We hire out bar equipment for parties and trade fairs, and want a robotic bartender kiosk: a six-axis arm in an enclosed stand that mixes drinks in front of guests.
The maker is a special-machinery builder with general machining, sheet-metal, welding, woodworking, printing and finishing shops, and outside suppliers of castings, forgings, mouldings, extrusions, springs, electronics and standard parts.

1. Twenty kiosks a year. This is a premium product: looks and reliability come before price.
2. Five drinks on show, from one-litre bottles up to 90 mm across and 270 to 330 mm tall, neck bore 19 mm. Servings are 35 ml. Any mix up to 0.25 l is shaken.
3. It serves in our tumblers (rim 78 mm, foot 62 mm, height 94 mm), with at least six ready.
4. The arm carries 7 kg at its flange and reaches at least 650 mm from its upright axis to the wrist centre. Other tools must fit: ISO 9409-1-31.5-4-M5.
5. We repair the arm ourselves, so every worn part must be one that we can make or reorder. No complete bought robot.
6. We supply the robot controller in its own cabinet: six servo axes with brakes, one valve output, safety inputs, a few spare digital inputs and outputs, and Ethernet. It takes 230 V, 1.2 kVA at most and about 0.5 kW on average.
7. One 230 V socket feeds everything, at 650 W mean with the controller. Air at 6 bar is available. Venues offer neither water nor drain; we want at least 80 rinses between refills.
8. No guest may reach the moving arm, also while taking a drink. An emergency stop is within a guest's reach.
9. Floor space 1.25 by 1.25 m, doors shut; ceiling 2.6 m; at most 300 kg, rolled by two people.
10. A wide screen and coloured lights face the guests.
11. It works indoors, with spills and daily wiping. What touches drink is food-safe and comes off for washing.

## Design

## The far bottle and the full payload

Two cases size the arm.

- **Payload:** 7 kg at the flange with the arm straight out. The flange is 330 + 337 + 80 = 747 mm from the shoulder (J2), so the payload asks 7 × 9.81 × 0.747 = 51 N m. The links add an estimated 55 N m, 106 N m in all.
- **Far bottle:** five bottles at a pitch of 205 mm put the outer ones 410 mm to the side and 330 mm ahead of the arm. With the shaker at the top of its stroke there, shoulder and wrist centre are 621 mm apart. Upper arm and forearm span 667 mm, which leaves 46 mm.

The arm's foot stands 115 mm below the deck, on a 15 mm steel plate across two bearers. On the deck, its sockets and air inlet would sit among the spills. Sunk, the connector plate ends 108 mm above the foot, under the deck, and a gasketed collar closes the gap round the base.

## Choices that shape the kiosk

| Question | Chosen | Alternative | Why it loses |
|---|---|---|---|
| Dosing | Inverted bottles on 35 ml push-up measures; the shaker's rim lifts a bar 10 mm | Five pumps with hoses | Five lines to flush after each hire, and five more drives |
| Arm links | Sand-cast aluminium | Milled from solid | The upper arm starts as a block of about 25 kg (453 × 158 × 128 mm), and a cutter can't reach all its hollows |
| | | Die-cast | Six sets of dies for 20 of each link a year |
| Shaker lid | Air-driven rotary actuator, 100° | Small servo | The controller has six axes, all used; it has a valve output |
| Frame | Slotted 40 mm profile | Welded steel tube | Panels need extra beads, and every fixture a drilled place |
| Guests' side | Locked hatch in a guard door | Open front, slow arm | Relies on limiting the force of an arm built for 7 kg |

## Six joints

Each axis has an AC servomotor with brake and absolute encoder, and a strain wave reducer with its own crossed roller bearing. Lasting torque is the lesser of motor × ratio × 0.75 and the reducer's limit; for J1 I keep to the reducer's lower rating at 2,000 rpm.

| Axis | Motor, reduction | Lasting / peak, N m | Asked, N m |
|---|---|---|---|
| J1 | 400 W, belt 20:32, 50:1 | 51 / 127 | acceleration only |
| J2 | 600 W, 80:1 | 113 / 178 | 106 |
| J3 | 400 W, belt 1:1, 80:1 | 61 / 96 | 45 |
| J4 | 100 W, belt 18:26, 50:1 | 17 / 44 | 16.6 |
| J5 | 100 W, belt 1:1, 80:1 | 19 / 30 | 16.6 |
| J6 | 100 W, 50:1 | 12 / 23 | 9.4 |

The wrist figures are the load moments I allow a tool. For J1, the straight arm with payload has an estimated inertia of 8 kg m², so the peak gives 127 / 8 = 16 rad/s².

J2, J3 and J5 are held on both sides: reducer output on one, a ball bearing on a hollow trunnion on the other. J2's output is clamped by eight M8 screws on a 42 mm circle. At peak each carries 178 / 0.021 / 8 = 1.06 kN, which friction holds at 15 kN preload and a coefficient of 0.15 (2.2 kN).

J2 is tight, and J4 has only 0.4 N m over the moment I allow. J2's reducer is rated 82 N m at 2,000 rpm, J3's 44 and J5's 15, so steady work at the torques asked shortens their life. The bar tool weighs about 2 kg, which brings J2 down to 106 − 5 × 9.81 × 0.747 = 69 N m, plus about 2 N m for its overhang.

## One tool for shaking and carrying

The spun cup holds about 0.6 l, so a 0.25 l drink has room to move. A fork with a 72 mm gap hangs below; it meets the tumbler's taper 59 mm above its foot and lifts it from rack to stand.

The lid's 1.7 N m acts 74 mm from the shaker's axis: 1.7 / 0.074 = 23 N on the seal. That asks for a soft silicone sponge.

## Water, wiring and guests

A rinse takes 2 s at 3 l/min, 0.1 l. A 10 l canister feeds the pump, and the drain runs to a 12 l one. Both have float switches and stand in a drip tray behind a rear door.

The harness rises through the hollow J1 reducer, passes J2, J3 and J5 through their trunnions and J4 through its hollow reducer. Tubes keep it off the spinning shafts. Two air hoses reach the tool in an outside conduit. With this tool on, the controller must keep J5 within −92 to 90° and J6 within −180 to 75°.

The hatch rides on the guard door and carries the lock's tongue, so the lock on the sill closes only when both are shut. It opens only while the arm is parked with drives off.

At the top, the bare frame would let a hand in at three places: between the joists round the bottles, 125 to 133 mm wide; above the rear beam, 40 mm high; and along each side, 20 mm high. Each bottle holder therefore carries a folded guard under its bottle, which fills the gap between the joists and lifts out with the holder; the bridge's flange shuts it behind. Plywood strips in the profile slots close the rear and the sides, held down by the roof panel and the edge joists.

## What each family is made of

| Pieces | Material | Process and what it asks |
|---|---|---|
| Six arm links | A356 | Sand-cast; walls from about 5 mm, 1.2° draft, 2 mm left on machined faces |
| Seven arm covers | PA12 | Powder-printed, walls from 2.5 mm; no moulds |
| Trunnions, tubes, hollow pulleys, adapters | Aluminium | Turned |
| Tool flange | Stainless 303 | Turned, drilled |
| Tool body, leg | 6061 | Milled, anodised |
| Shaker cup, cap | 304 | Spun, 1 mm, polished |
| Deck, ears, stand, bottle bridges, holder guards | 304 | Laser-cut, bent where needed |
| Uprights, bottle clamps | S355 | Laser-cut, bent, powder-coated |
| Frame | 6063 profile | Sawn, drilled; posts, rails and beams tapped M8 at the ends |
| Cabinet panels, strips at the top; guards | Plywood; polycarbonate | Laser; router |
| Rinse station | Acrylic | Laser-cut, its tube sawn; cemented |

Motors, reducers, belts, bearings, seals, measures, screen, lights, pump, locks and actuator are bought.

## Building and servicing it

1. Build the frame round its panels, with arm plate and shelf, then lay the deck.
2. Build the arm from the base up. Each belt goes on while its motor plate is loose.
3. Lay the harness, shut the covers, and lower the arm through the deck on to two pins.
4. Fit tool, stations, roof, bottles and lights; wire; hang the doors.

For washing, the lid opens, two thumb screws come out, and the shaker lifts off two pins. A bottle comes away with its holder after two knobs.

## Check against the brief

| Need | Verdict |
|---|---|
| Five bottles, 270–330 mm | Met: clamps adjust from 260 to 340 mm, the upright stands 47 mm from the bottle's axis (a 90 mm bottle needs 45), and the cork is 19 mm like the neck bore |
| 0.25 l, shaken | Volume met; lid tightness to be tested |
| Six tumblers ready | Met: eight in the rack |
| 7 kg | Static torque not yet shown: J2 has 6 % in hand at the flange, but on the links' estimated 55 N m, which must be worked out from their weights and centres. If that holds, it is enough for a load centred up to (113 − 106) / 68.7 = 0.10 m ahead of it. Life, and the tilting load on J1's bearing, to be worked out against the reducers' ratings, then tested |
| 650 mm reach | Met: 50 + 667 = 717 mm |
| ISO flange | Met: four M5 on a 31.5 mm circle, 40 mm pilot, 20 mm recess, 5 mm pin hole |
| Repairable arm | Met: made parts and separate bought units. The motors have catalogue faces, but short bodies wound to order |
| 650 W mean | 113 W at 24 V plus 0.5 kW for the controller; to be tested |
| Controller's spare inputs and outputs | Open: the kiosk takes at least three inputs (glass sensor, two float switches) and three outputs (lights, pump, hatch lock). The buyer must say how many "a few" is |
| 80 rinses | Met on volume: the float switch trips with at most 1.6 l left, so (10 − 1.6) / 0.1 = 84 |
| No access to the moving arm | **Missed while a bottle holder is out:** its gap between the joists, 125 to 133 mm wide and 1.92 m up, is then open. Before release safety switches must keep the drives off while any holder is out; their kind, their places and their wiring to the controller's safety inputs have to be worked out. With all holders in, the widest gap left at the top is the 10 mm between guard door and front beam. It ends 1,800 − 1,760 = 40 mm above the raised shaker's rim and 440 − 364 = 76 mm ahead of it, so √(40² + 76²) = 86 mm away. Next comes a 9.5 mm slot beside the outer holders, 1,880 − 1,760 = 120 mm above the raised shaker. For both ISO 13857 asks for 80 mm, but for 100 mm as soon as a gap passes 10 mm. The door's gap has no tolerance in hand, so its pivots and buffers must be made shallower before release |
| Emergency stop | Met: on the front panel, 640 mm up, where ISO 13850 gives 0.6 to 1.7 m |
| 1.25 × 1.25 m, 2.6 m | Met: 1,093 × 1,110 × 2,291 mm with 330 mm bottles, without leads |
| 300 kg | Estimated 234 kg; to be weighed. Four castors carry 150 kg each; whether two people can roll it is to be tried |
| Screen and lights | Met: 37-inch screen, two blue tubes |
| Spills, food safety | Materials at the drink suit; hoses and pump for the rinse water are ordered in drinking-water grades. The shaker comes off by hand, but its lid needs a key for one M4 screw, and each measure is held by a nut. Sealing and cleaning to be tested |
| Premium cost | Not costed |

Other weak spots:

- The harness bends on an estimated 14 mm radius at J3, where 20 mm is usual. The arm's cable cover must be made deep enough for 20 mm.
- J1's stop pin is meant for an overrun at teaching speed, which has still to be calculated, not for a runaway. Before release the stop must be made strong enough to hold the straight arm with payload at its full 450°/s, ½ × 8 × 7.85² = 247 J, with the motor still pushing. The model still has the weak stop pin, and still lacks the safety switches for the bottle holders.
- The deck drain's rim stands 2.25 mm proud, so a film of spilt drink stays to be wiped up.

design.py (build123d, millimetres) builds the pieces and their assembly, and ends with product, the parts list, where each made piece names the folder of its shop programs. Its other words: bodies: what moves as one, the first standing still; joins: how the copies of a body hold; joints: a tree, each at 0 in the pose drawn; stops: copies that meet at the end of a range; couples: gears, screws, belts and cables; order: each copy with the way it comes from, and how far; show: about six seconds of the product at work; yearly: how many are made in a year; spec: the ratings, loads, sizes and flows of such a product; drives: what moves each axis; tools: tool points with their payload; harnesses: wires and cables with their ends, holds and runs, cut to length. Part 1 of 6:

FILE: design.py
"""Robotic bartender kiosk: a six-axis arm with a shaker, in a frame with bottles, screen, lights and stations."""

import math
from collections import namedtuple
from contextlib import contextmanager
from functools import cache

from build123d import *


# ---------------------------------------------------------------- standard sizes
PITCH = {3: 0.5, 4: 0.7, 5: 0.8, 6: 1, 8: 1.25, 10: 1.5, 12: 1.75}
CLEAR = {3: 3.4, 4: 4.5, 5: 5.5, 6: 6.6, 8: 9, 10: 11}
CAP_HEAD = {3: (5.5, 2.5), 4: (7, 3), 5: (8.5, 4), 6: (10, 5), 8: (13, 6), 10: (16, 8)}  # ISO 4762: head, key
BUTTON_HEAD = {3: (5.7, 2), 4: (7.6, 2.5), 5: (9.5, 3), 6: (10.5, 4), 8: (14, 5)}  # ISO 7380: head, key
WASHER = {5: (10, 1), 10: (20, 2)}  # ISO 7089: outside, thickness
DRAFT = 1.2  # degrees, on all castings
STOCK = 2  # machining allowance
WALL = 5  # of the castings
LEAD = 0.5  # lead-in chamfer of seats
DRILL_POINT = 140
GASKET, GASKET_GAP, STAND_OFF = 1.5, 1, {3: 5.6, 4: 7}  # closed-cell foam, free and squeezed; the collars that a cover stands on
COVER_WALL = 2.5


def ring(pcd, count, start=0.0, centre=(0, 0)):
    """The places of a bolt circle."""
    turns = [math.radians(start + 360 * k / count) for k in range(count)]
    return [(centre[0] + pcd / 2 * math.cos(t), centre[1] + pcd / 2 * math.sin(t)) for t in turns]


def polar(radius, angle, centre=(0, 0)):
    return ring(2 * radius, 1, angle, centre)[0]


def grid(us, vs):
    return [(u, v) for u in us for v in vs]


def oblong(u0, u1, v0, v1, r):
    """The corner circles of a rounded rectangle."""
    return [(u0 + r, v0 + r, r), (u1 - r, v0 + r, r), (u1 - r, v1 - r, r), (u0 + r, v1 - r, r)]


# ---------------------------------------------------------------- the arm's axes
SHOULDER_HEIGHT, SHOULDER_OFFSET = 330, 50
UPPER_ARM, ELBOW_OFFSET, FOREARM, WRIST = 330, 35, 335, 80
POSE = {"J1": 90, "J2": -47, "J3": -47, "J4": 0, "J5": 0, "J6": 0}
# The bare arm's ranges; in the kiosk the controller's zones must keep arm and tool off deck, guards and stations
RANGE = {"J1": (-170, 170), "J2": (-100, 145), "J3": (-70, 205), "J4": (-190, 190), "J5": (-125, 125), "J6": (-360, 360)}
# N m rated (the lesser of motor x ratio x 0.75 and the reducer's lasting torque; for J1 the reducer's rated torque), N m peak, deg/s; with 7 kg at full reach J2 holds 106 N m and J3 45, and the wrist is allowed 16.6, 16.6 and 9.4
RATING = {"J1": (51, 127, 450), "J2": (113, 178, 380), "J3": (61, 96, 450), "J4": (17, 44, 495), "J5": (19, 30, 450), "J6": (12, 23, 720)}
PAYLOAD = 7

# ---------------------------------------------------------------- drives
Frame = namedtuple("Frame", "square flange pilot pcd screw shaft nose key end_screw brake brake_d encoder encoder_d")
FRAME_60 = Frame(60, 6, 50, 70, 5, 14, 25, 5, 5, 24, 48, 20, 40)
FRAME_40 = Frame(40, 5, 30, 46, 4, 8, 18, 3, 3, 18, 36, 14, 35)
Socket = namedtuple("Socket", "plug across wide long deep")
MOTOR_SOCKETS = {"power": Socket("Micro-Fit 2x2", -5.5, 7.4, 7.4, 6), "signal": Socket("DF11 2x5", 6.5, 5.5, 12.5, 4.5)}  # the phases' contacts stand 9 from those of encoder, cells and brake
Motor = namedtuple("Motor", "frame length socket_at watts torque amps grams")
MOTOR_600 = Motor(FRAME_60, 104, 26, 600, 1.91, 3.8, 1800)  # all have catalogue faces and shafts, but the short body of a robot's own motor, which is wound to order
MOTOR_400 = Motor(FRAME_60, 92, 26, 400, 1.27, 2.6, 1450)
MOTOR_100 = Motor(FRAME_40, 78, 55, 100, 0.32, 0.9, 560)
MOTORS = {"J1": MOTOR_400, "J2": MOTOR_600, "J3": MOTOR_400._replace(socket_at=60), "J4": MOTOR_100, "J5": MOTOR_100, "J6": MOTOR_100._replace(socket_at=38)}

# A reducer seats on z = 0 and its output looks up; a negative flange lies under the seat. Rated is the torque at 2,000 rpm, lasting the limit of the mean load.
Gear = namedtuple("Gear", "kind size ratio rated lasting od flange pcd count screw body front back spigot out_d out_t out_pcd out_count out_screw bore hub grams")
J1_GEAR = Gear("hollow high-torque", 25, 50, 51, 72, 115, 9, 102, 12, 4, 90, 24, 27.5, 90, 76, 16, 57, 12, 4, 29, 35, 2050)
J2_GEAR = Gear("housed high-torque", 25, 80, 82, 113, 107, 10, 96, 10, 5, 86, 39, 3, 60, 72, 19, 42, 8, 8, 0, 26, 1500)
J3_GEAR = Gear("housed high-torque", 20, 80, 44, 61, 88, -8, 79, 12, 4, 70, 27, 10, 70, 58, 14, 32, 8, 6, 0, 20, 1000)
J4_GEAR = Gear("hollow high-torque", 17, 50, 21, 34, 84, 7, 74, 12, 3, 64, 22, 28.5, 64, 54, 14, 40, 12, 3, 19, 24, 1000)
J5_GEAR = Gear("flat", 17, 80, 15, 19, 68, -5, 61, 8, 3, 54, 14, 8, 54, 44, 7, 32, 8, 3, 0, 12, 340)
J6_GEAR = Gear("flat", 17, 50, 11, 18, 70, 12, 63, 8, 3, 56, 19, 2, 38, 53, 6, 47, 8, 3, 0, 16, 460)
GEARS = {"J1": J1_GEAR, "J2": J2_GEAR, "J3": J3_GEAR, "J4": J4_GEAR, "J5": J5_GEAR, "J6": J6_GEAR}
OUT_PROUD, OUT_PILOT, OUT_HOLE = 3, 2, 20  # the output beyond its housing, its depth in the link, its centre hole
BUSH_BORE, BUSH_FLANGE, BUSH_T, BUSH_ENTRY = 13, 58, 3, 6  # centres the J2 output in the turret
MARK, MARK_DEPTH = 2, 1.5  # the zero marks that meet across each joint
HOLLOW_END = 6  # a hollow input shaft beyond its housing
INPUT_END = {J1_GEAR: (42, 35.5), J4_GEAR: (32, 25.5)}  # diameter, bolt circle
O_RING = {J2_GEAR: 80, J6_GEAR: 53}  # bore
O_CORD = 1.5
SEAL = {J1_GEAR: 100, J4_GEAR: 76}  # outside diameter of the lip seal
SEAL_WIDTH = 6

BELT_PITCH, BELT_BACK, BELT_LAND, GROOVE_WIDTH, GROOVE_DEPTH = 5, 1.15, 0.57, 3.2, 2.2  # HTD 5M
PULLEY_RIM = 1.2
Belt = namedtuple("Belt", "teeth width driver driven centres")
J1_BELT, J3_BELT, J4_BELT, J5_BELT = Belt(63, 15, 20, 32, 92), Belt(90, 9, 24, 24, 165), Belt(45, 9, 18, 26, 57.15), Belt(70, 9, 16, 16, 135)
BELTS = {"J1": J1_BELT, "J3": J3_BELT, "J4": J4_BELT, "J5": J5_BELT}
TENSION = 3  # travel of a motor plate in its slots

Support = namedtuple("Support", "name bore od width cheek flange_d flange_t pcd count screw grams")
J2_SUPPORT = Support("6816-2RS", 80, 100, 10, 16, 99, 4, 91, 6, 4, 150)
J3_SUPPORT = Support("6810-2RS", 50, 65, 7, 21, 72, 4, 63, 4, 4, 52)
J5_SUPPORT = Support("6808-2RS", 40, 52, 7, 14, 59, 3, 52, 4, 3, 33)
SHOULDER_STEP, TRUNNION_WALL, BEARING_PRESS = 4, 3, 0.02
TUBE_WALL, TUBE_FLANGE = 1.5, 2
TIE_BAR, TIE_FINGER = 7, 17  # cast bars, and the fingers on them that the harness is tied to

# ---------------------------------------------------------------- base: z up, its rear box toward -x
FOOT, FOOT_T, FOOT_HOLES = 190, 16, grid((-80, 80), (-80, 80))
FOOT_PIN, FOOT_PIN_SUNK, FOOT_PINS = 6, 11, grid((87,), (-62, 62))  # shut in between two blind holes
COLUMN_R, BASE_TOP, J1_SEAT = 82, 171, 161
BOX_REAR, BOX_HALF, BOX_TOP = -180, 60, 142
J1_MOTOR_FACE = 104
J1_PLATE_SCREWS = grid((-118, -86), (-42, 42))
FLOOR_RECESS, FLOOR_T = 5.5, 3
FLOOR_OUTLINE = [(41, -41, 45), (41, 41, 45), (-41, 41, 45), (-92, 75, -10), (-166, 55, 10), (-166, -55, 10), (-92, -75, -10), (-41, -41, 45)]
FLOOR_SCREWS = grid((-63, 63), (-63, 63)) + grid((-160,), (-59, 59))
PANEL_Z, PANEL_T, PANEL_SIZE, PANEL_WINDOW = 62, 3, (102, 92), (84, 72)  # connector plate
PANEL_SCREWS = grid((-45, 45), (-40, 40))
BASE_TIE = (-36, 26)  # x, z
STOP_R, STOP_D, STOP_H, STOP_M, STOP_STUD, STOP_SWING = 70, 13, 11, 10, 12, 170.5  # J1 buffer and its groove

# The other links are drawn from the side: x ahead, y up, z toward the belt side.
# ---------------------------------------------------------------- turret: from the middle of its underside
TURRET_Z = 172
J2_AT = (SHOULDER_OFFSET, SHOULDER_HEIGHT - TURRET_Z)
TURRET_ROWS = [(-6, -82, 82, 82, 2), (9, -82, 82, 82, 2), (24, -80, 81, 81, 2), (39, -70, 76, 80, 2.3), (54, -57, 69, 79, 2.7), (69, -46, 64, 78, 3.1), (84, -40, 60, 77, 3.5)]  # y, x0, x1, half width, fullness
TURRET_CHEEK = [(*J2_AT, 63), (6, 84, 52)]
TURRET_SIDE, TURRET_GAP, J2_OUTPUT = 84, 72, 70
TURRET_FLOOR, SADDLE, SADDLE_FRONT, SADDLE_HOLE = 21, 70, 41, 68
TURRET_SCREWS = [polar(55.5, 122, J2_AT), polar(55.5, 21, J2_AT), (-35, 90), (49, 76)]
TURRET_WINDOW, TURRET_SADDLE = oblong(-15, 27, 42, 63, 10), (12, 80)

# ---------------------------------------------------------------- upper arm: from J2, x toward J3
J3_AT = (UPPER_ARM, 0)
HUB_R, HUB_HALF = 64, 68
ARM_SHANK = [(0, 0, HUB_R), (150, -392, -350), (160, 10, 51)]
ARM_CHEEK = [(148, 10, 54), (195, -493, -450), (*J3_AT, 59)]
ARM_SIDE, ARM_GAP = 79, 60
ARM_CROTCH = [(125, -54), (229, -16), (230, 0), (196, 73)]
ARM_SCREWS = [(104, 15), (156, -34), (157, 54), polar(50.5, -100, J3_AT), polar(50.5, -16, J3_AT), polar(50.5, 78, J3_AT)]
ARM_PLUG = (101, -31)  # a tapped hole with a blanking screw
J2_SEAT, J2_WEB = J2_OUTPUT - J2_GEAR.front, 10
J3_BELT_ANGLE, J3_BELT_Z = 176, 98
J3_MOTOR_AT = polar(J3_BELT.centres, J3_BELT_ANGLE, J3_AT)
J3_PLATE_SCREWS = grid((-40, 40), (-18, 18))
ARM_TIES = [(79, -36), (160, -75)]  # x, z

# ---------------------------------------------------------------- elbow housing: from J3
ELBOW_OUTLINE = [(-42, -20, 28), (35, -18, 30), (112, 13, 18), (112, 69, 18), (-17, 69, 18), (8, 8, 80)]
ELBOW_HALF, ELBOW_EDGE, ELBOW_FRONT, ELBOW_REAR = 58, 14, 92, -42
ELBOW_SCREWS = grid((-28, 52), (-47, 47))  # y, z
ELBOW_WALL = 8  # under the J3 output screws
J4_SEAT, J4_MOTOR_FACE, J4_BELT_ANGLE = 80, 29, 200
J4_MOTOR_AT = polar(J4_BELT.centres, J4_BELT_ANGLE, (ELBOW_OFFSET, 0))  # y, z
J4_PLATE_SCREWS = [(-10, 38), (8, 38)]  # from the motor
ELBOW_TIE = (-20, 31)

# ---------------------------------------------------------------- forearm: on the J4 line, from above J3
J5_AT = (FOREARM, 0)
FOREARM_ROOT, FOREARM_SIDE, FOREARM_GAP, FOREARM_WALL = 93, 50, 37.5, 109
FOREARM_NOSE = [(225, 48, 100), (*J5_AT, 46), (225, -48, 100)]
FOREARM_HALF = 52
FOREARM_CROTCH = [(246, -60), (268, -28), (268, 28), (246, 60)]
FOREARM_SCREWS = grid((102, 215), (-42, 42)) + [polar(39.5, a, J5_AT) for a in (-92, 0, 92)]
FOREARM_PANEL = [(154, -14, 22), (FOREARM - 1, 0, 35), (154, 14, 22)]
FOREARM_COVER_RIM, FOREARM_COVER_TOP = 7.2, 21.2
ACCESS_HOLE = 47
J5_SEAT, J5_BELT_Z = 44, 61.2
J5_MOTOR_AT = (FOREARM - J5_BELT.centres, 0)
J5_PLATE_SCREWS = grid((-31, 31), (-20, 20))
VALVE_FACE, TOP_PAD = 43, 50
VALVE, VALVE_GASKET, VALVE_TOP = (135, 177, 12.5), 1, VALVE_FACE - 0.85  # x0, x1, half width
AIR_PORTS, VALVE_SCREWS, BLOCK_SCREWS = [(6, 146), (-4, 160)], [(-6, 140), (6, 172)], [(-13, 201), (13, 201)]  # z, x
FOREARM_TIE = (193, -36)  # x, z

# ---------------------------------------------------------------- wrist: from J5
WRIST_R, WRIST_HALF, WRIST_NOSE_D, WRIST_FRONT, WRIST_WALL = 38, 36, 71, 44, 5
WRIST_TAIL, WRIST_ROOM = -44, 23  # round the J6 encoder, between the forearm's cheeks
ADAPTER_SPIGOT, J6_MOTOR_FACE, J6_SEAT = 58, 42, 50
FLANGE_D, FLANGE_BASE = 55, 5.5
ISO_PILOT, ISO_RECESS, ISO_DEPTH, ISO_PCD, ISO_PIN = 40, 20, 6, 31.5, 5  # ISO 9409-1-31.5-4-M5
COVER_HEIGHT, COVER_SHOULDER, COVER_LEAN, COVER_SEAT = 29, 22, 8, 8
CROWN_INSET, CROWN_RISE = 20, 2.5

# ---------------------------------------------------------------- tool: from the wrist centre
ADAPTER_D, ADAPTER_T, ADAPTER_NOSE = 50, 8, 3
TOOL_REAR, TOOL_FRONT, TOOL_BOTTOM, TOOL_TOP = WRIST + ADAPTER_T, 166, -30, 85
TOOL_HALF, TOOL_CHEEK, TOOL_WALL, TOOL_WEB = 36, 6, 8, 10
TOOL_GROOVES = (-16, 2, 18, 35, 54, 72)
TOOL_SEAMS = [[(112, 82), (112, 35)], [(112, 35), (122, -8)], [(91, 44), (104, -26)]]
TOOL_BACK_SCREWS = grid((61, 77), (0,))  # y, z; they close two spare tapped holes
SHAKER_X, CUP_BOTTOM, CUP_HEIGHT, CUP_FOOT_R, CUP_RIM_R, SHAKER_T = 202, -35, 120, 37, 46, 1
COLLAR_R, COLLAR_HEIGHT = 42, 40
CAP_TOP, CAP_HEIGHT, CAP_CROWN_R, CAP_SKIRT = 147, 25, 30, 7
CAP_SEAL, CAP_SQUEEZE = 3, 0.9
EAR_T, EAR_HALF, EAR_SCREWS, EAR_PINS = 4, 23.5, grid((-19, 19), (144,)), grid((-14, 14), (144,))  # z, x: thumb screws below, pins above
EAR_PIN, PIN_PRESS, TOOL_RIB = 5, 0.02, 60  # the upper ear drops over two pins in this rib
ACTUATOR, ACTUATOR_SCREWS = (89, 149, 47, 21), grid((-13, 13), (104,))  # x0, x1, height, half width
LID_PIVOT, LID_SWING, LID_ARM_T = (128, 114), 100, 4
LID_PORTS = [(118, 92), (129, 92)]
LEG_X, LEG_SIZE, LEG_LENGTH, FORK_T, FORK_TIP, FORK_GAP = 125, 20, 80, 8, 240, 72
LEG_SCREWS, LEG_GUSSET = [(-4.5, -4.5), (4.5, 4.5)], 10
SLEEVE_AT, SLEEVE_ANGLE, SLEEVE_D, SLEEVE_LENGTH, CONDUIT_D = (117, -8), 72, 16, 55, 13
CONDUIT_BLOCK, CONDUIT_HEIGHT = (22, 36, 39), 27

# ---------------------------------------------------------------- kiosk
PROFILE, SLOT, SLOT_LIP, SLOT_WIDE, SLOT_DEEP, PROFILE_CORE = 40, 8.2, 4.3, 20, 12.2, 6.8  # 40 series, slot 8
SPAN = 960  # between posts
POST_X, FRONT_Y = (SPAN + PROFILE) / 2, -420
REAR_Y = FRONT_Y + SPAN + PROFILE
CASTOR_H, ROOF_Z = 80, 1880
BOTTOM_RAIL_Z, SHELF_RAIL_Z, BEARER_Z, DECK_RAIL_Z = 100, 140, 690, 838
SILL_Z, BEAM_Z = 900, ROOF_Z - PROFILE
SHELF_RAILS_Y, BEARERS_Y, DECK_RAILS_Y = (-100, 400), (-180, 180), (-360, -130, 452, 520)
FRAME_WASHER = (30, 4)  # bridges a slot's lips to the profile's corners
PANEL, PANEL_ENTRY = 6, 10  # thickness, depth in the slots
ARM_PLATE, ARM_PLATE_T, ARM_PLATE_SCREWS = (320, 400), 15, grid((-135, 135), BEARERS_Y)
ARM_Z = BEARER_Z + PROFILE + ARM_PLATE_T
DECK_T, DECK_SCREWS = 2, grid((-380, 0, 380), DECK_RAILS_Y[::3])
DECK_Z = DECK_RAIL_Z + PROFILE / 2 + DECK_T
COLLAR_SCREWS, CLINCH_NUT = [(112, -90), (112, 190)], 5.4
DECK_COLLAR, COLLAR_GASKET, COLLAR_GAP = (124, -112, 230), 2, 1.7  # half width, y0, y1; its gasket, free and squeezed
SHELF, SHELF_T, SHELF_SCREWS = oblong(-460, 460, -200, 535, 6), 12, grid((-440, 440), SHELF_RAILS_Y)
SHELF_Z = SHELF_RAIL_Z + PROFILE / 2 + SHELF_T
DOOR, DOOR_Z, DOOR_LAP = (660, 460), 430, 10  # service door
DOOR_HINGES, DOOR_LOCK, TEE_NUT = grid((-DOOR[0] / 2 - 1,), (DOOR_Z - 150, DOOR_Z + 150)), (DOOR[0] / 2 - 30, DOOR_Z), 5.5
ENTRY_AT, ENTRY, ENTRY_WINDOW, ENTRY_SCREWS = (400, 310), (60, 134, 17), (42, 90), grid((0,), (-57, 57))  # cable entry
ENTRY_CABLES = {"outlet": 6.3, "signals": 4.8, "water": 4.2, "waste": 4.2, "mains": 6.3, "stop": 4.8, "reset": 4.2, "lock": 6.3}
ENTRY_HOLES = dict(zip(ENTRY_CABLES, grid((-11, 11), (-33, -11, 11, 33))))
HINGE, HINGE_T, HINGE_SCREW = (28, 80), 3, (20, 28)  # a leaf and its screws
SERVICE_SWING, HATCH_SWING = 120, 170  # where the hinges stop
LOCK_D, LOCK_CAM = 19, 28  # cam locks

# The guard door's black frame lies before posts, sill and beam, so that the opening stays clear
DOOR_BAR, DOOR_GAP, DOOR_PLAY, PIVOT_D, PIVOT_BUSH = 20, 10, 1.5, 8, (10, 12)
GUARD_Y, GUARD_Z = FRONT_Y - PROFILE / 2 - DOOR_GAP - DOOR_BAR / 2, (SILL_Z + PROFILE - DOOR_BAR, BEAM_Z - PROFILE + DOOR_BAR)
STILE_X, STILE_SCREWS, DOOR_RAIL_SCREWS = (SPAN + DOOR_BAR) / 2, (60, 320, 580, 840), (-390, -130, 130, 390)
PIVOT_SCREWS, GUARD_LATCH_AT = (25, 55), (461, 1400)
HATCH_HALF, HATCH_Z, HATCH_GAP, HATCH_HINGE_Z = 90, (862, 1150), 2, 1030
GUARD_LOCK, GUARD_LOCK_AT, GUARD_LOCK_SCREWS, TONGUE_SCREWS = (120, 36, 25.5), (295, SILL_Z - PROFILE / 2), grid((-45, 45), (0,)), grid((-14, 14), (0,))

JOISTS_X, ROOF_FRONT, ROOF_SCREWS = (-307.5, -102.5, 102.5, 307.5), -232, grid((-327.5, 327.5), (-160, 540))  # the roof begins 2 behind the bridges
JOIST_TOP = ROOF_Z + PROFILE

BOTTLE_PITCH, BOTTLE_Y, BOTTLE_MOUTH, BOTTLE_HEIGHT, BOTTLE_D = 205, -330, 1862, 300, 90
BOTTLES_X = [BOTTLE_PITCH * k for k in range(-2, 3)]
HOLDER_T, UPRIGHT_W, UPRIGHT_BACK, UPRIGHT_FOOT, UPRIGHT_TOP = 5, 40, 52, 1840, 2287
UPRIGHT_SCREW_Z, CLAMP_KNOB_Z, BRIDGE_KNOB_Y = 1902, 2225, 78
BRIDGE_HALF, BRIDGE_TAB, BRIDGE_TOE = 100, 58, -20  # the wings reach past the bottle's axis, so that the holder stands with its knobs out
HOLDER_GUARD, HOLDER_GUARD_T = (60.5, -68, 50, 55), 2  # half width, front and rear from the bottle's axis, height
OUTLET_Z, BAR_Z, MEASURE_NECK, MEASURE_STROKE = 1742, 1750, 30, 10

SCREEN, SCREEN_Y, SCREEN_Z, SCREEN_BEZEL = (874, 347), 540, 1588, 7
VESA = grid((-50, 50), (-50, 50))  # VESA 100
SCREEN_SOCKETS = (-230, -270)
TUBE_X, TUBE_Y, TUBE_D, TUBE_Z, TUBE_LENGTH, HANDLE_LENGTH = 530, -458, 28, 1172, 940, 130
CLIPS_Z = (1100, 1868)

STATION_X, STATION_Y, STATION_TOP, BASIN_FLOOR, ACRYLIC = (-460, -180), (-360, -122), 1236, 1105, 8
THROAT_AT, THROAT_D, THROAT_TOP, THROAT_LOW, THROAT_MITRE = (-299, -263), 70, 1268, 1178, 50
DRAIN_AT, DRAIN_D, TOP_DRAINS = (-313, -315), 20, ring(94, 12, 0, THROAT_AT)
RINSE_HEADING, LID_WAY = -126, [(72, -44, 10), (100, -44, 10), (123, -26, 10), (123, 26, 10), (100, 44, 10), (72, 44, 10)]  # the open lid dips through the top, behind the throat
STATION_FOOT, SEAL_WASHER = 195, (1.5, 1.25)  # its length; rubber washers, free and squeezed
STATION_SCREWS = grid((STATION_X[0] + 20, STATION_X[1] - 20), (STATION_Y[0] + 30, STATION_Y[0] + STATION_FOOT - 30))
RACK_X, RACK_Y, RACK_TOP, RACK, RACK_T, TRAY_T = 301, 230, 1105, (376, 200, 72), 3, 5  # width, depth, fascia
GLASS_PITCH, GLASS_RIM, GLASS_FOOT, GLASS_HEIGHT = 94, 78, 62, 94
RACK_PLACES = [GLASS_PITCH * (k - 1.5) for k in range(4)]
GLASS_ROWS, RACK_STEP, LAMP_DROP, LAMP_D = (52, 148), (80, 20, 2), 24, 10
RACK_SCREWS, RACK_BOND = grid((-150, 0, 150), (RACK[1] + 22,)), (110, RACK[1] + 56)  # the earth stud passes rack and deck
LAMP_BOARD, LAMP_BOARD_SCREWS, BOARD_T, SPACER = (310, 28), (-125, 0, 125), 1.6, 8
SENSOR_AT, SENSOR = (-85, 52), (66, 24, 28)
STAND_AT, STAND_TOP, STAND, STAND_T = (249, -290), 985, (82, 90), 3  # far enough out for J3 to set a glass down
STAND_SCREWS = grid((60,), (-25, 25))

ENCLOSURE, ENCLOSURE_WALL, ENCLOSURE_LID = (300, 207, 130), 3, 12
ENCLOSURE_SCREWS = grid((-141, 141), (-94.5, 94.5))
ROOF_BOX_AT, ELECTRIC_BOX_AT = (-277, 242), (250, 0)
BOX_FEET = grid((-120, 120), (-85, 85))
OUTPUT_BOARD, OUTPUT_BOARD_AT, OUTPUT_BOARD_SCREWS = (90, 64), (-70, 0), grid((-40, 40), (-27, 27))
SUPPLY, SUPPLY_AT, SUPPLY_SCREWS = (97, 129, 30), (60, -20), grid((-54, 54), (0,))
PUMP_AT, PUMP_SCREWS = (-330, -110), grid((-30, 30), (-38, 38))
TANK, TANK_AT, WASTE_TANK, WASTE_TANK_AT = (190, 230, 285), (55, 395), (215, 245, 285), (-170, 395)  # 100 rinses of 2 s, and room for them
DRIP_TRAY, DRIP_TRAY_AT, DRIP_TRAY_T = (460, 270, 36), (-65, 395), 3
TERMINALS, TERMINALS_AT, TERMINALS_SCREWS = (20, 74, 20), (132, -20), grid((0,), (-43, 43))
STOP_BUTTON_AT, RESET_BUTTON_AT = (380, 640), (300, 640)
FRAME_EARTH = (300, SHELF_RAIL_Z)  # y, z
GROMMET, SADDLE_SCREW = 16, 8  # hole; from a tie saddle's bridge
DECK_GROMMETS = [THROAT_AT, (RACK_X + 70, RACK_Y + 160)]
FRONT_GROMMETS, REAR_GROMMET = [*grid((-455, 455), (690,)), (415, 790)], (-410, 300)


# ================================================================ features
# A side is "+Z", "-X" and so on; places on it are (x, y) on Z, (y, z) on X and (z, x) on Y.
PLANES = {"X": Plane.YZ, "Y": Plane.ZX, "Z": Plane.XY}
UP = (Align.CENTER, Align.CENTER, Align.MIN)
CENTRE = ((0, 0),)
FEATURES = []  # what the machines cut, in the order drawn; the programs are written from it


def note(kind, **sizes):
    FEATURES.append({"kind": kind, **sizes})


def sign(side):
    return 1 if side[0] == "+" else -1


def outline(corners, inset=0.0):
    """The face inside a taut band round circles (x, y, r), anticlockwise; a negative r is a hollow."""
    circles = [(Vector(x, y), r - inset) for x, y, r in corners]
    lines = []
    for (a, ra), (b, rb) in zip(circles, circles[1:] + circles[:1]):
        turn = math.atan2((b - a).Y, (b - a).X) - math.acos((ra - rb) / (b - a).length)
        out = Vector(math.cos(turn), math.sin(turn))
        lines.append((a + out * ra, b + out * rb))
    edges = []
    for (p, q), (following, _) in zip(lines, lines[1:] + lines[:1]):
        edges += [Edge.make_line(p, q), Edge.make_tangent_arc(q, q - p, following)]
    return Face(Wire(edges))


def polygon(points):
    face = Face(Wire.make_polygon(points))
    return face if face.normal_at().Z > 0 else Face(Wire.make_polygon(points[::-1]))


def disc(d, at=(0, 0)):
    return Face(Wire.make_circle(d / 2, Plane((*at, 0))))


def pierced(face, *patterns):
    """A face less round holes, each pattern as (diameter, places)."""
    return face.cut(*[disc(d, at) for d, spots in patterns for at in spots]).faces().sort_by(SortBy.AREA)[-1]


def slab(face, start, end, axis="Z", edge=0.0):
    """A face extruded between two levels of an axis, with both rims rounded."""
    plane = PLANES[axis].offset(min(start, end))
    with BuildPart() as body:
        extrude(plane * face, amount=abs(end - start), dir=plane.z_dir)
        if edge:
            ends = body.faces().sort_by(Axis(plane.origin, plane.z_dir))
            fillet(ends[0].edges() + ends[-1].edges(), edge)
    return body.part


def rod(d, start, end, axis="Z", at=(0, 0)):
    return slab(disc(d, at), start, end, axis)


def block(x0, x1, y0, y1, z0, z1):
    return Solid.make_box(x1 - x0, y1 - y0, z1 - z0, Plane((x0, y0, z0)))


def mound(face, start, end, edge=0.0, lean=DRAFT):
    """A face drawn up with draft, its top rim rounded."""
    with BuildPart() as body:
        extrude(Plane.XY.offset(start) * face, amount=end - start, taper=lean)
        if edge:
            fillet(body.faces().sort_by(Axis.Z)[-1].edges(), edge)
    return body.part


def pad(face, half, edge=0.0):
    """A cast body, drafted both ways from the parting at z = 0."""
    upper = mound(face, 0, half, edge)
    return upper.fuse(upper.mirror(Plane.XY))


def spun(points, *rounds):
    """A profile of (r, z) revolved about z; rounds are (index of a point, radius)."""
    face = polygon(points)
    for k, radius in rounds:
        face = face.fillet_2d(radius, [face.vertices().sort_by_distance((*points[k], 0))[0]])
    return Solid.revolve(Plane.XZ * face, 360, Axis.Z)


def turned(outside, inside):
    """A lathe piece from its outside and its bore, both as (r, z) with z rising."""
    note("turn", outside=outside, inside=inside)
    add(spun(outside + inside[::-1]))


def sink(side, level, profile, spots):
    """Takes a revolved profile of (r, depth) out of the piece at each place."""
    tool = spun([(r, level - sign(side) * depth) for r, depth in profile])
    add([PLANES[side[1]].location * Pos(*at) * tool for at in spots], mode=Mode.SUBTRACT)


def tip(d):
    return d / 2 / math.tan(math.radians(DRILL_POINT / 2))


def faced(name, side, level):
    note("face", name=name, side=side, level=level)
    add(slab(disc(1200), level, level + 50 * sign(side), side[1]), mode=Mode.SUBTRACT)


def pocketed(name, side, level, corners, depth):
    note("pocket", name=name, side=side, level=level, corners=corners, depth=depth)
    add(slab(outline(corners), level, level - sign(side) * depth, side[1]), mode=Mode.SUBTRACT)


def bored(name, side, level, d, depth, spots=CENTRE, fit=False, cored=0):
    """A round pocket; a fit is H7 and has a lead-in; cored is the hole that is there already."""
    note("bore", name=name, side=side, level=level, d=d, depth=depth, spots=spots, fit=fit, cored=cored)
    mouth = [(d / 2 + LEAD, 0), (d / 2, LEAD)] if fit else [(d / 2, 0)]
    sink(side, level, [(0, 0), *mouth, (d / 2, depth), (0, depth)], spots)


def drilled(name, side, level, d, depth, spots=CENTRE, ream=False, jig=False):
    note("drill", name=name, side=side, level=level, d=d, depth=depth, spots=spots, ream=ream, jig=jig)
    sink(side, level, [(0, 0), (d / 2, 0), (d / 2, depth), (0, depth + tip(d))], spots)


def tapped(name, side, level, m, depth, spots=CENTRE, jig=False):
    core, deeper = round(m - PITCH[m] + 0.01, 1), depth + 3 * PITCH[m]
    note("tap", name=name, side=side, level=level, m=m, thread=depth, d=core, depth=deeper, spots=spots, jig=jig)
    sink(side, level, [(0, 0), (m / 2, 0), (m / 2, depth), (core / 2, depth), (core / 2, deeper), (0, deeper + tip(core))], spots)


def grooved(name, side, level, width, depth, paths):
    """Round-ended grooves; a path is two points of a line or three of an arc."""
    note("groove", name=name, side=side, level=level, width=width, depth=depth, paths=paths)
    with BuildSketch() as slots:
        for path in paths:
            SlotArc(Edge.make_line(*path) if len(path) == 2 else Edge.make_three_point_arc(*path), width)
    add([slab(face, level, level - sign(side) * depth, side[1]) for face in slots.faces()], mode=Mode.SUBTRACT)


def zero_mark(axis, side, level, angle, inner, outer, centre=(0, 0)):
    """A radial notch that lines up with the next link's when the axis stands at zero."""
    grooved(f"{axis} zero mark", side, level, MARK, MARK_DEPTH, [[polar(r, angle, centre) for r in (inner, outer)]])


BEND_K = 0.38


def allowance(t):
    """The flat length of a square bend with an inside radius of one thickness."""
    return math.pi / 2 * (1 + BEND_K) * t


def setback(t):
    """How far the outside of a flange stands beyond its bend line."""
    return 2 * t - allowance(t) / 2


def sheet(flat, t, bends=(), tab=None):
    """A flat cut from sheet and folded square. A bend is (side toward its flange, place of its line, 1 up or -1 down), outer ones first; with tab, only what lies in that face is folded."""
    note("sheet", flat=flat, t=t, bends=bends, tab=tab)
    body = slab((flat & tab).faces()[0] if tab else flat, 0, t).solid()
    for side, line, way in bends:
        out = PLANES[side[1]].z_dir * sign(side)
        start = out * (sign(side) * line - allowance(t) / 2)
        hinge = Axis(start + Vector(0, 0, 2 * t if way > 0 else -t), out.cross(Vector(0, 0, way)))
        flange = body.split(Plane(start + out * allowance(t), z_dir=out), Keep.TOP)
        body = body.split(Plane(start, z_dir=out), Keep.BOTTOM)
        root = body.faces().sort_by(Axis(start, out))[-1]
        body = body.fuse(Solid.revolve(root, 90, hinge), flange.translate(out * -allowance(t)).rotate(hinge, 90)).solid()
    add([body, *(slab(wing, 0, t) for wing in (flat - tab).faces())] if tab else body)


def shifted(spots, by):
    return [(u + by[0], v + by[1]) for u, v in spots]


# ================================================================ the arm's castings: skin, core, machining
def drawn_in(height):
    """How far draft draws an outline in at that height."""
    return height * math.tan(math.radians(DRAFT))


def opening(corners, inset, screws, boss=14):
    """The mouth under a cover, inside its rim and screw bosses."""
    return pierced(outline(corners, inset), (boss, screws))


def tie_bar(x, z):
    """A bar across a link, with a finger along it."""
    return rod(TIE_BAR, -70, 70, "Y", (z, x)).fuse(rod(TIE_BAR - 1, x, x + TIE_FINGER, "X", (0, z)))


@cache
def base_skin():
    with BuildPart() as skin:
        add(mound(disc(2 * (COLUMN_R + drawn_in(BASE_TOP))), -STOCK, BASE_TOP + STOCK))
        add(mound(outline(oblong(BOX_REAR - 5.7, 0, -BOX_HALF, BOX_HALF, 12)), -STOCK, BOX_TOP, edge=8))
        add(mound(outline(oblong(-FOOT / 2, FOOT / 2, -FOOT / 2, FOOT / 2, 14)), -STOCK, FOOT_T, edge=2))
        add(mound(outline(oblong(BOX_REAR - 3, 0, -BOX_HALF - 10, BOX_HALF + 10, 10)), -STOCK, FOOT_T + 4, edge=3))
    return skin.part


@cache
def base_core():
    half, ledge = BOX_HALF - 8, J1_MOTOR_FACE + FRAME_60.screw - STOCK
    with BuildPart() as core:
        add(slab(outline(oblong(BOX_REAR + 10, 0, -half, half, 8)), -8, BOX_TOP - 6, edge=4))
        add([slab(outline(oblong(-127, -60, y - 14, y + 14, 5)), ledge, BOX_TOP) for y in (-49, 49)], mode=Mode.SUBTRACT)  # ledges for the motor plate
        add(mound(disc(2 * (COLUMN_R + drawn_in(BASE_TOP) - WALL)), -9, J1_SEAT - 11, edge=8))
        add(rod(J1_GEAR.body - 2 * STOCK, J1_SEAT - 20, BASE_TOP))
        add(rod(J1_GEAR.od - 2, J1_SEAT + STOCK, BASE_TOP + 8))
        add(rod(TIE_BAR, -90, 90, "Y", BASE_TIE[::-1]), mode=Mode.SUBTRACT)
        w, h = PANEL_WINDOW
        add(slab(outline(oblong(-w / 2, w / 2, PANEL_Z - h / 2, PANEL_Z + h / 2, 10)), BOX_REAR - 0.1, BOX_REAR + 20, "X"))
    return core.part


def make_base():
    ledge = J1_MOTOR_FACE + FRAME_60.screw
    with BuildPart() as base:
        add(base_skin())
        add(base_core(), mode=Mode.SUBTRACT)
        faced("mounting face", "-Z", 0)
        pocketed("floor plate recess", "-Z", 0, FLOOR_OUTLINE, FLOOR_RECESS)
        pocketed("motor plate ledges", "-Z", ledge - 3, oblong(-134, -52, -50, 50, 10), 3)
        tapped("floor plate screws", "-Z", FLOOR_RECESS, 4, 7, FLOOR_SCREWS)
        drilled("foot bolts", "-Z", 0, CLEAR[10], FOOT_T + 5, FOOT_HOLES)
        drilled("foot pin hole", "-Z", 0, FOOT_PIN, 10, FOOT_PINS[:1], ream=True)
        grooved("foot pin slot", "-Z", 0, FOOT_PIN + 0.04, 10, [shifted([(0, -1), (0, 1)], FOOT_PINS[1])])  # takes up the error in the pins' distance
        faced("top rim", "+Z", BASE_TOP)
        bored("reducer seat", "+Z", BASE_TOP, J1_GEAR.od + 2, BASE_TOP - J1_SEAT, cored=J1_GEAR.body - 6)
        bored("reducer bore", "+Z", J1_SEAT, J1_GEAR.body, 12, fit=True, cored=J1_GEAR.body - 6)
        tapped("reducer screws", "+Z", J1_SEAT, J1_GEAR.screw, 13, ring(J1_GEAR.pcd, J1_GEAR.count))
        tapped("buffer stud", "+Z", BASE_TOP, STOP_M, STOP_STUD + 2, [(-STOP_R, 0)])
        zero_mark("J1", "+Z", BASE_TOP, 0, COLUMN_R - 1, COLUMN_R + 1)
        bored("motor screw spot faces", "+Z", BOX_TOP + 1, 12, 2, J1_PLATE_SCREWS)
        grooved("belt tension slots", "+Z", BOX_TOP - 1, 6.2, BOX_TOP - ledge - 0.5, [[(x - 1, y), (x + 1, y)] for x, y in J1_PLATE_SCREWS])
        faced("connector plate seat", "-X", BOX_REAR)
        tapped("connector plate screws", "-X", BOX_REAR, 4, 9, shifted(PANEL_SCREWS, (0, PANEL_Z)))
    return base.part


def waist(inset=0.0):
    """The turret's foot, lofted from a circle up to the width of its cheeks."""
    sections = []
    for y, x0, x1, half, full in TURRET_ROWS:
        points = []
        for c, s in ring(2, 32):
            reach = (abs(c) ** full + abs(s) ** full) ** (-1 / full)
            points.append(((x0 + x1) / 2 - ((x1 - x0) / 2 - inset) * reach * c, y, (half - inset) * reach * s))
        sections.append(Wire([Edge.make_spline(points, periodic=True, parameters=list(range(33)))]))
    return Solid.make_loft(sections)


def saddle(lower=0.0):
    """The room that the upper arm sweeps between the turret's cheeks."""
    top, front = SADDLE - lower, SADDLE_FRONT - 0.4 * lower
    return polygon([(-70, top), (front, top), (front + 48, top - 49), (118, top - 49), (118, 226), (-70, 226)])


@cache
def turret_skin():
    with BuildPart() as skin:
        add(waist())
        add(pad(outline(oblong(-100, 100, -STOCK - 2, 120, 8)), 100), mode=Mode.INTERSECT)
        add(pad(outline(TURRET_CHEEK), TURRET_SIDE + STOCK))
    return skin.part


@cache
def turret_core():
    with BuildPart() as core:
        add(waist(WALL + 1))
        add([block(-99, 99, -20, TURRET_FLOOR + STOCK, -99, 99), slab(saddle(7), -99, 99)], mode=Mode.SUBTRACT)
        add(slab(saddle(), -TURRET_GAP, TURRET_GAP, edge=4))
        add(rod(J2_GEAR.out_d + 4, J2_OUTPUT - STOCK, TURRET_SIDE, at=J2_AT), mode=Mode.SUBTRACT)  # pad for the J2 output
        add(rod(SADDLE_HOLE - 5, 40, SADDLE + 5, "Y"))
        add(slab(outline(TURRET_WINDOW), -TURRET_SIDE - 8, -55))
    return core.part


def make_turret():
    output = J1_SEAT + J1_GEAR.front - TURRET_Z
    seal, x, y = output - OUT_PILOT, *J2_AT
    with BuildPart() as turret:
        add(turret_skin())
        add(turret_core(), mode=Mode.SUBTRACT)
        for side in ("+Z", "-Z"):
            faced("cover seat", side, sign(side) * TURRET_SIDE)
            tapped("cover screws", side, sign(side) * TURRET_SIDE, 4, 8.5, TURRET_SCREWS)
        drilled("J2 output screws", "+Z", TURRET_SIDE, CLEAR[J2_GEAR.out_screw], 17, ring(J2_GEAR.out_pcd, J2_GEAR.out_count, 0, J2_AT))
        bored("O-ring seat", "+Z", TURRET_SIDE, OUT_HOLE + 4, 0.8 * O_CORD, [J2_AT])
        bored("centring bush bore", "+Z", TURRET_SIDE - 0.8 * O_CORD, OUT_HOLE, 16, [J2_AT], fit=True)
        zero_mark("J2", "+Z", TURRET_SIDE, 90, 61, 63, J2_AT)
        bored("trunnion bore", "-Z", -TURRET_SIDE, J2_SUPPORT.bore + SHOULDER_STEP, 13, [J2_AT], fit=True)
        tapped("trunnion screws", "-Z", -TURRET_SIDE, J2_SUPPORT.screw, 14, ring(J2_SUPPORT.pcd, J2_SUPPORT.count, 45, J2_AT))
        tapped("tie saddle", "-Z", -TURRET_SIDE, 3, 6, [TURRET_SADDLE])
        faced("underside", "-Y", 0)
        bored("room for the J1 screws", "-Y", 0, J1_GEAR.od + 2, seal - SEAL_WIDTH - 1)
        bored("seal seat", "-Y", seal - SEAL_WIDTH - 1, SEAL[J1_GEAR], SEAL_WIDTH + 1, fit=True)
        bored("J1 output pilot", "-Y", seal, J1_GEAR.out_d, OUT_PILOT, fit=True)
        bored("cable tube seat", "-Y", output, J1_GEAR.bore - 2, 11, fit=True)
        drilled("J1 output screws", "-Y", output, CLEAR[J1_GEAR.out_screw], 11, ring(J1_GEAR.out_pcd, J1_GEAR.out_count))
        grooved("J1 stop groove", "-Y", 0, STOP_D + 1, STOP_H, [[polar(STOP_R, -90 + a) for a in (-STOP_SWING, 0, STOP_SWING)]])
        zero_mark("J1", "-Y", 0, 90, COLUMN_R - 1, COLUMN_R + 1)
        bored("sealing cap seat", "+Y", SADDLE + 1, SADDLE_HOLE, 12, cored=SADDLE_HOLE - 6)
        bored("J1 screw face", "+Y", TURRET_FLOOR + 3, SADDLE_HOLE - 2, 3)
        pocketed("J2 output seat", "+Y", y + 40, oblong(J2_OUTPUT - 19, J2_OUTPUT, x - 50, x + 50, 9.2), 80)
    return turret.part


@cache
def upper_arm_skin():
    with BuildPart() as skin:
        add(pad(outline(ARM_SHANK), HUB_HALF, edge=11))
        add(pad(outline(ARM_CHEEK), ARM_SIDE + STOCK))
    return skin.part


def fork(crotch, end, back=0.0):
    """The gap of a fork from its crotch outward; back moves the crotch into the link."""
    gap = polygon([*crotch, (end, crotch[-1][1]), (end, -crotch[-1][1]), (crotch[0][0] + 1, -crotch[-1][1] - 1)])
    return Face(gap.outer_wire().offset_2d(back)) if back else gap


@cache
def upper_arm_core():
    mouth = opening(ARM_CHEEK, 7.5, ARM_SCREWS)
    x, y = J3_MOTOR_AT
    with BuildPart() as core:
        add(slab(outline(ARM_SHANK, WALL + 1), WALL - HUB_HALF, HUB_HALF - WALL, edge=6))
        add([rod(2 * HUB_R - 7, J2_SEAT - J2_WEB - STOCK, 80), rod(2 * HUB_R - 7, -80, 13 - HUB_HALF)], mode=Mode.SUBTRACT)  # web and bearing ring
        add(slab(outline(ARM_CHEEK, 6.5), 14 - ARM_SIDE, ARM_SIDE - 9, edge=4))
        add([rod(13, ARM_SIDE - 16, ARM_SIDE, at=at) for at in ARM_SCREWS[:3]], mode=Mode.SUBTRACT)
        add(slab(mouth, -ARM_SIDE, -50))
        add(slab(fork(ARM_CROTCH, 396, WALL), -99, 99), mode=Mode.SUBTRACT)
        add(slab(mouth, -ARM_SIDE - 8, -ARM_GAP - 6))  # cable channel
        add(slab(outline([(*J3_AT, 37), (UPPER_ARM + 45, 0, 70)]), -99, -ARM_GAP), mode=Mode.SUBTRACT)  # trunnion boss
        add(rod(J3_SUPPORT.bore, -ARM_SIDE - 8, 0, at=J3_AT))
        add([tie_bar(*at) for at in ARM_TIES], mode=Mode.SUBTRACT)
        add(slab(fork(ARM_CROTCH, 396), -ARM_GAP, ARM_GAP))
        add(slab(outline(oblong(x - 33, x + 33, y - 31.5, y + 31.5, 8)), 60, ARM_SIDE + 8))  # motor window
        add(slab(outline(oblong(224, 280, -32, 46, 12)), ARM_GAP + 7, ARM_SIDE + 8, edge=3))  # lightening pocket
        add(rod(J3_GEAR.body - 2 * STOCK, 0, ARM_SIDE + 8, at=J3_AT))
        add(rod(J2_GEAR.od - 2, J2_SEAT + STOCK, HUB_HALF + 8))
        add(rod(FRAME_60.pilot - 2 * STOCK, 0, 40))
        add(rod(J2_SUPPORT.od - 7, -HUB_HALF - 8, -40))
    return core.part


def make_upper_arm():
    motor_face = J2_SEAT - J2_WEB
    with BuildPart() as arm:
        add(upper_arm_skin())
        add(upper_arm_core(), mode=Mode.SUBTRACT)
        for side in ("+Z", "-Z"):
            faced("cover seat", side, sign(side) * ARM_SIDE)
            tapped("cover screws", side, sign(side) * ARM_SIDE, 4, 8.5, ARM_SCREWS)
            tapped("blanking screw", side, sign(side) * HUB_HALF, 6, 8, [ARM_PLUG])
        bored("J2 reducer seat", "+Z", HUB_HALF, J2_GEAR.od + 2, HUB_HALF - J2_SEAT, cored=FRAME_60.pilot - 6)
        bored("J2 reducer pilot", "+Z", J2_SEAT, J2_GEAR.spigot, J2_GEAR.back + 0.5, fit=True, cored=FRAME_60.pilot - 6)
        bored("J2 motor pilot", "+Z", J2_SEAT - J2_GEAR.back - 0.5, FRAME_60.pilot, 9, fit=True, cored=FRAME_60.pilot - 6)
        tapped("J2 reducer screws", "+Z", J2_SEAT, J2_GEAR.screw, 14, ring(J2_GEAR.pcd, J2_GEAR.count), jig=True)
        tapped("J2 motor screws", "+Z", J2_SEAT, FRAME_60.screw, 14, ring(FRAME_60.pcd, 4, 45), jig=True)
        bored("J3 reducer bore", "+Z", ARM_SIDE, J3_GEAR.body, 20, [J3_AT], fit=True, cored=J3_GEAR.body - 6)
        tapped("J3 reducer screws", "+Z", ARM_SIDE, J3_GEAR.screw, 10, ring(J3_GEAR.pcd, J3_GEAR.count, 0, J3_AT))
        tapped("J3 motor plate screws", "+Z", ARM_SIDE, 5, 11, shifted(J3_PLATE_SCREWS, J3_MOTOR_AT))
        zero_mark("J2", "+Z", HUB_HALF, 0, 63, 73)
        zero_mark("J3", "+Z", ARM_SIDE, 0, 57, 59, J3_AT)
        bored("J2 bearing seat", "-Z", -HUB_HALF, J2_SUPPORT.od - BEARING_PRESS, J2_SUPPORT.width, fit=True, cored=J2_SUPPORT.od - 9)
        bored("J2 motor face", "-Z", motor_face - 3, 82, 3, cored=FRAME_60.pilot - 6)
        bored("J3 trunnion bore", "-Z", -ARM_SIDE, J3_SUPPORT.bore + SHOULDER_STEP, 20, [J3_AT], fit=True, cored=J3_SUPPORT.bore - 2)
        tapped("J3 trunnion screws", "-Z", -ARM_SIDE, J3_SUPPORT.screw, 10, ring(J3_SUPPORT.pcd, J3_SUPPORT.count, 45, J3_AT))
    return arm.part


@cache
def elbow_shell(inset=0.0):
    """The elbow housing and its rear cover as one body."""
    return pad(outline(ELBOW_OUTLINE, inset), ELBOW_HALF - inset, edge=ELBOW_EDGE - inset)


@cache
def elbow_housing_skin():
    with BuildPart() as skin:
        add(elbow_shell())
        add(pad(outline(oblong(ELBOW_REAR - 3.5, ELBOW_FRONT + 3.5, -80, 120, 8)), 70), mode=Mode.INTERSECT)
    return skin.part


def elbow_bosses(x0, x1):
    return [slab(outline([(y, z, 6), (y, z * 1.4, 9)]), x0, x1, "X") for y, z in ELBOW_SCREWS]


@cache
def elbow_housing_core():
    wall = ARM_SIDE - J3_GEAR.front - ELBOW_WALL
    rib = J4_MOTOR_FACE + FRAME_40.screw
    with BuildPart() as core:
        add(elbow_shell(WALL))
        add(block(ELBOW_REAR - 8, J4_SEAT - 9, -99, 99, -99, 99), mode=Mode.INTERSECT)
        add([rod(J3_GEAR.body + 8, wall - STOCK, 70), rod(J3_SUPPORT.od + 10, -70, 10 - ELBOW_HALF)], mode=Mode.SUBTRACT)
        add(elbow_bosses(ELBOW_REAR - 10, ELBOW_REAR + 14), mode=Mode.SUBTRACT)
        add(slab(outline(oblong(-60, -3, 11, 70, 5)), rib - STOCK, rib + 8, "X"), mode=Mode.SUBTRACT)  # rib for the motor plate
        add(rod(TIE_BAR, -70, 70, at=ELBOW_TIE), mode=Mode.SUBTRACT)
        add(rod(J3_SUPPORT.od - 6, -ELBOW_HALF - 8, -30))
        add(rod(J4_GEAR.body - 2 * STOCK, 60, ELBOW_FRONT, "X", (ELBOW_OFFSET, 0)))
        add(rod(J4_GEAR.od - 2, J4_SEAT + STOCK, ELBOW_FRONT + 8, "X", (ELBOW_OFFSET, 0)))
    return core.part


def make_elbow_housing():
    output, j4, rib = ARM_SIDE - J3_GEAR.front, (ELBOW_OFFSET, 0), J4_MOTOR_FACE + FRAME_40.screw
    with BuildPart() as elbow:
        add(elbow_housing_skin())
        add(elbow_housing_core(), mode=Mode.SUBTRACT)
        bored("room for the J3 reducer", "+Z", ELBOW_HALF, J3_GEAR.body + 2, ELBOW_HALF - output - OUT_PILOT)
        bored("J3 output pilot", "+Z", output + OUT_PILOT, J3_GEAR.out_d, OUT_PILOT, fit=True)
        drilled("J3 output screws", "+Z", output, CLEAR[J3_GEAR.out_screw], 10, ring(J3_GEAR.out_pcd, J3_GEAR.out_count))
        zero_mark("J3", "+Z", ELBOW_HALF, 90, 59, 69)
        bored("J3 bearing seat", "-Z", -ELBOW_HALF, J3_SUPPORT.od - BEARING_PRESS, J3_SUPPORT.width, fit=True, cored=J3_SUPPORT.od - 8)
        bored("J3 screw face", "-Z", output - ELBOW_WALL - 2, 44, 2)
        faced("front face", "+X", ELBOW_FRONT)
        bored("J4 reducer seat", "+X", ELBOW_FRONT, J4_GEAR.od + 2, ELBOW_FRONT - J4_SEAT, [j4], cored=J4_GEAR.body - 6)
        bored("J4 reducer bore", "+X", J4_SEAT, J4_GEAR.body, 10, [j4], fit=True, cored=J4_GEAR.body - 6)
        tapped("J4 reducer screws", "+X", J4_SEAT, J4_GEAR.screw, 10, ring(J4_GEAR.pcd, J4_GEAR.count, 0, j4), jig=True)
        zero_mark("J4", "+X", ELBOW_FRONT, 0, FOREARM_HALF - 1, FOREARM_HALF + 1, j4)
        faced("cover seat", "-X", ELBOW_REAR)
        tapped("cover screws", "-X", ELBOW_REAR, 4, 8.5, ELBOW_SCREWS)
        pocketed("motor plate seat", "-X", rib - 3, oblong(-41, 8, 0, 32, 9.2), 3)
        tapped("motor plate screws", "-X", rib, 4, 10, shifted(J4_PLATE_SCREWS, J4_MOTOR_AT), jig=True)
    return elbow.part


def forearm_outline(root, r):
    return [(root + r, r - FOREARM_HALF, r), *FOREARM_NOSE, (root + r, FOREARM_HALF - r, r)]


FOREARM_COVER = forearm_outline(FOREARM_ROOT - 1, 9)


@cache
def forearm_skin():
    return pad(outline(forearm_outline(FOREARM_ROOT - 3.5, 3)), FOREARM_SIDE + STOCK)

@cache
def forearm_core():
    room, x = forearm_outline(FOREARM_WALL + STOCK - WALL, 14), J5_MOTOR_AT[0]
    with BuildPart() as core:
        add(slab(outline(room, WALL + 0.5), -FOREARM_SIDE - 8, FOREARM_SIDE - 7, edge=4))
        add([slab(outline([(u, v, 5), (u, v * 1.3, 9)]), z, z + 30) for u, v in FOREARM_SCREWS[2:4] for z in (-68, 38)], mode=Mode.SUBTRACT)  # screw bosses
        add(slab(outline(oblong(-20, 20, 132, 210, 6)), VALVE_FACE - STOCK, 60, "Y"), mode=Mode.SUBTRACT)  # valve pad
        add(slab(fork(FOREARM_CROTCH, 388, WALL + 1), -99, 99), mode=Mode.SUBTRACT)
        add(tie_bar(*FOREARM_TIE), mode=Mode.SUBTRACT)
        add(slab(fork(FOREARM_CROTCH, 388), -FOREARM_GAP, FOREARM_GAP))
        add(rod(ACCESS_HOLE - 2 * STOCK, 250, 280, "X"))
        add(slab(outline(oblong(x - 23, x + 23, -22, 22, 5)), 30, FOREARM_SIDE + 8))  # motor window
        add([rod(J5_GEAR.body - 2 * STOCK, 0, FOREARM_SIDE + 8, at=J5_AT), rod(J5_SUPPORT.bore, -FOREARM_SIDE - 8, 0, at=J5_AT)])
    return core.part


def make_forearm():
    output = J4_SEAT + J4_GEAR.front
    with BuildPart() as forearm:
        add(forearm_skin())
        add(forearm_core(), mode=Mode.SUBTRACT)
        for side in ("+Z", "-Z"):
            faced("cover seat", side, sign(side) * FOREARM_SIDE)
            tapped("cover screws", side, sign(side) * FOREARM_SIDE, 3, 7.5, FOREARM_SCREWS)
        bored("J5 reducer seat", "+Z", FOREARM_SIDE, J5_GEAR.od + 1, FOREARM_SIDE - J5_SEAT, [J5_AT], cored=J5_GEAR.body - 6)
        bored("J5 reducer bore", "+Z", J5_SEAT, J5_GEAR.body, 7.5, [J5_AT], fit=True, cored=J5_GEAR.body - 6)
        tapped("J5 reducer screws", "+Z", J5_SEAT, J5_GEAR.screw, 8, ring(J5_GEAR.pcd, J5_GEAR.count, 22.5, J5_AT))
        tapped("J5 motor plate screws", "+Z", FOREARM_SIDE, 4, 9, shifted(J5_PLATE_SCREWS, J5_MOTOR_AT))
        zero_mark("J5", "+Z", FOREARM_SIDE, 0, 44.8, 47, J5_AT)
        bored("J5 trunnion bore", "-Z", -FOREARM_SIDE, J5_SUPPORT.bore + SHOULDER_STEP, 13.5, [J5_AT], fit=True, cored=J5_SUPPORT.bore - 2)
        tapped("J5 trunnion screws", "-Z", -FOREARM_SIDE, J5_SUPPORT.screw, 7.5, ring(J5_SUPPORT.pcd, J5_SUPPORT.count, 45, J5_AT))
        pocketed("J4 screw face", "-Z", -FOREARM_SIDE, oblong(FOREARM_WALL, FOREARM_WALL + 19, -34, 34, 9.2), FOREARM_SIDE + 26)
        pocketed("valve seat", "-Z", -22, oblong(124, 188, VALVE_FACE - 19, VALVE_FACE, 9.2), 37)
        faced("root face", "-X", FOREARM_ROOT)
        bored("seal seat", "-X", FOREARM_ROOT, SEAL[J4_GEAR], output - OUT_PILOT - FOREARM_ROOT, fit=True)
        bored("J4 output pilot", "-X", output - OUT_PILOT, J4_GEAR.out_d, OUT_PILOT, fit=True)
        bored("cable tube seat", "-X", output, J4_GEAR.bore - 2, 8, fit=True)
        drilled("J4 output screws", "-X", output, CLEAR[J4_GEAR.out_screw], 8, ring(J4_GEAR.out_pcd, J4_GEAR.out_count))
        zero_mark("J4", "-X", FOREARM_ROOT, 0, FOREARM_HALF - 1, FOREARM_HALF + 1)
        bored("sealing cap seat", "+X", FOREARM_CROTCH[1][0], ACCESS_HOLE, 7, fit=True, cored=ACCESS_HOLE - 6)
        pocketed("top pad", "+Y", FOREARM_HALF + 1, oblong(-21, 21, 133, 216, 6), FOREARM_HALF + 1 - TOP_PAD)
        tapped("air ports", "+Y", TOP_PAD, 5, 9, AIR_PORTS)
        drilled("valve screws", "+Y", TOP_PAD, CLEAR[3], 8, VALVE_SCREWS)
        tapped("conduit block screws", "+Y", TOP_PAD, 4, 11, BLOCK_SCREWS)
    return forearm.part


@cache
def wrist_skin():
    with BuildPart() as skin:
        add(rod(WRIST_NOSE_D, 0, WRIST_FRONT + 5, "X"))
        add(pad(outline(oblong(-50, WRIST_FRONT + 3, -60, 60, 8)), 50), mode=Mode.INTERSECT)
        add(pad(disc(2 * WRIST_R).rotate(Axis.Z, 180), WRIST_HALF + STOCK, edge=5))
        add(pad(outline(oblong(WRIST_TAIL, 0, -WRIST_ROOM - WALL, WRIST_ROOM + WALL, 12)), WRIST_ROOM + WALL + 0.5, edge=10))
    return skin.part


@cache
def wrist_core():
    with BuildPart() as core:
        add(slab(outline(oblong(WRIST_TAIL + WALL, WRIST_FRONT + 16, -WRIST_ROOM, WRIST_ROOM, 10)), -WRIST_ROOM - 0.5, WRIST_ROOM + 0.5, edge=8))
        add(rod(J5_SUPPORT.od - 5, -WRIST_HALF - 8, -10))
    return core.part


def make_wrist():
    output = J5_SEAT - J5_GEAR.front
    with BuildPart() as wrist:
        add(wrist_skin())
        add(wrist_core(), mode=Mode.SUBTRACT)
        for side in ("+Z", "-Z"):
            faced("side", side, sign(side) * WRIST_HALF)
        bored("room for the J5 reducer", "+Z", WRIST_HALF, J5_GEAR.body + 2, WRIST_HALF - output - OUT_PILOT)
        bored("J5 output pilot", "+Z", output + OUT_PILOT, J5_GEAR.out_d, OUT_PILOT, fit=True)
        drilled("J5 output screws", "+Z", output, CLEAR[J5_GEAR.out_screw], 8, ring(J5_GEAR.out_pcd, J5_GEAR.out_count))
        bored("J5 bearing seat", "-Z", -WRIST_HALF, J5_SUPPORT.od - BEARING_PRESS, J5_SUPPORT.width, fit=True, cored=J5_SUPPORT.od - 7)
        bored("J5 screw face", "-Z", output - WRIST_WALL - 4, 39, 4)
        faced("front face", "+X", WRIST_FRONT)
        bored("adapter pilot", "+X", WRIST_FRONT, ADAPTER_SPIGOT, 2.5, fit=True, cored=44)
        tapped("J6 reducer screws", "+X", WRIST_FRONT, J6_GEAR.screw, 8.5, ring(J6_GEAR.pcd, J6_GEAR.count, 22.5))
        zero_mark("J5 and J6", "+X", WRIST_FRONT, 90, WRIST_NOSE_D / 2 - 1, WRIST_NOSE_D / 2 + 1)
    return wrist.part
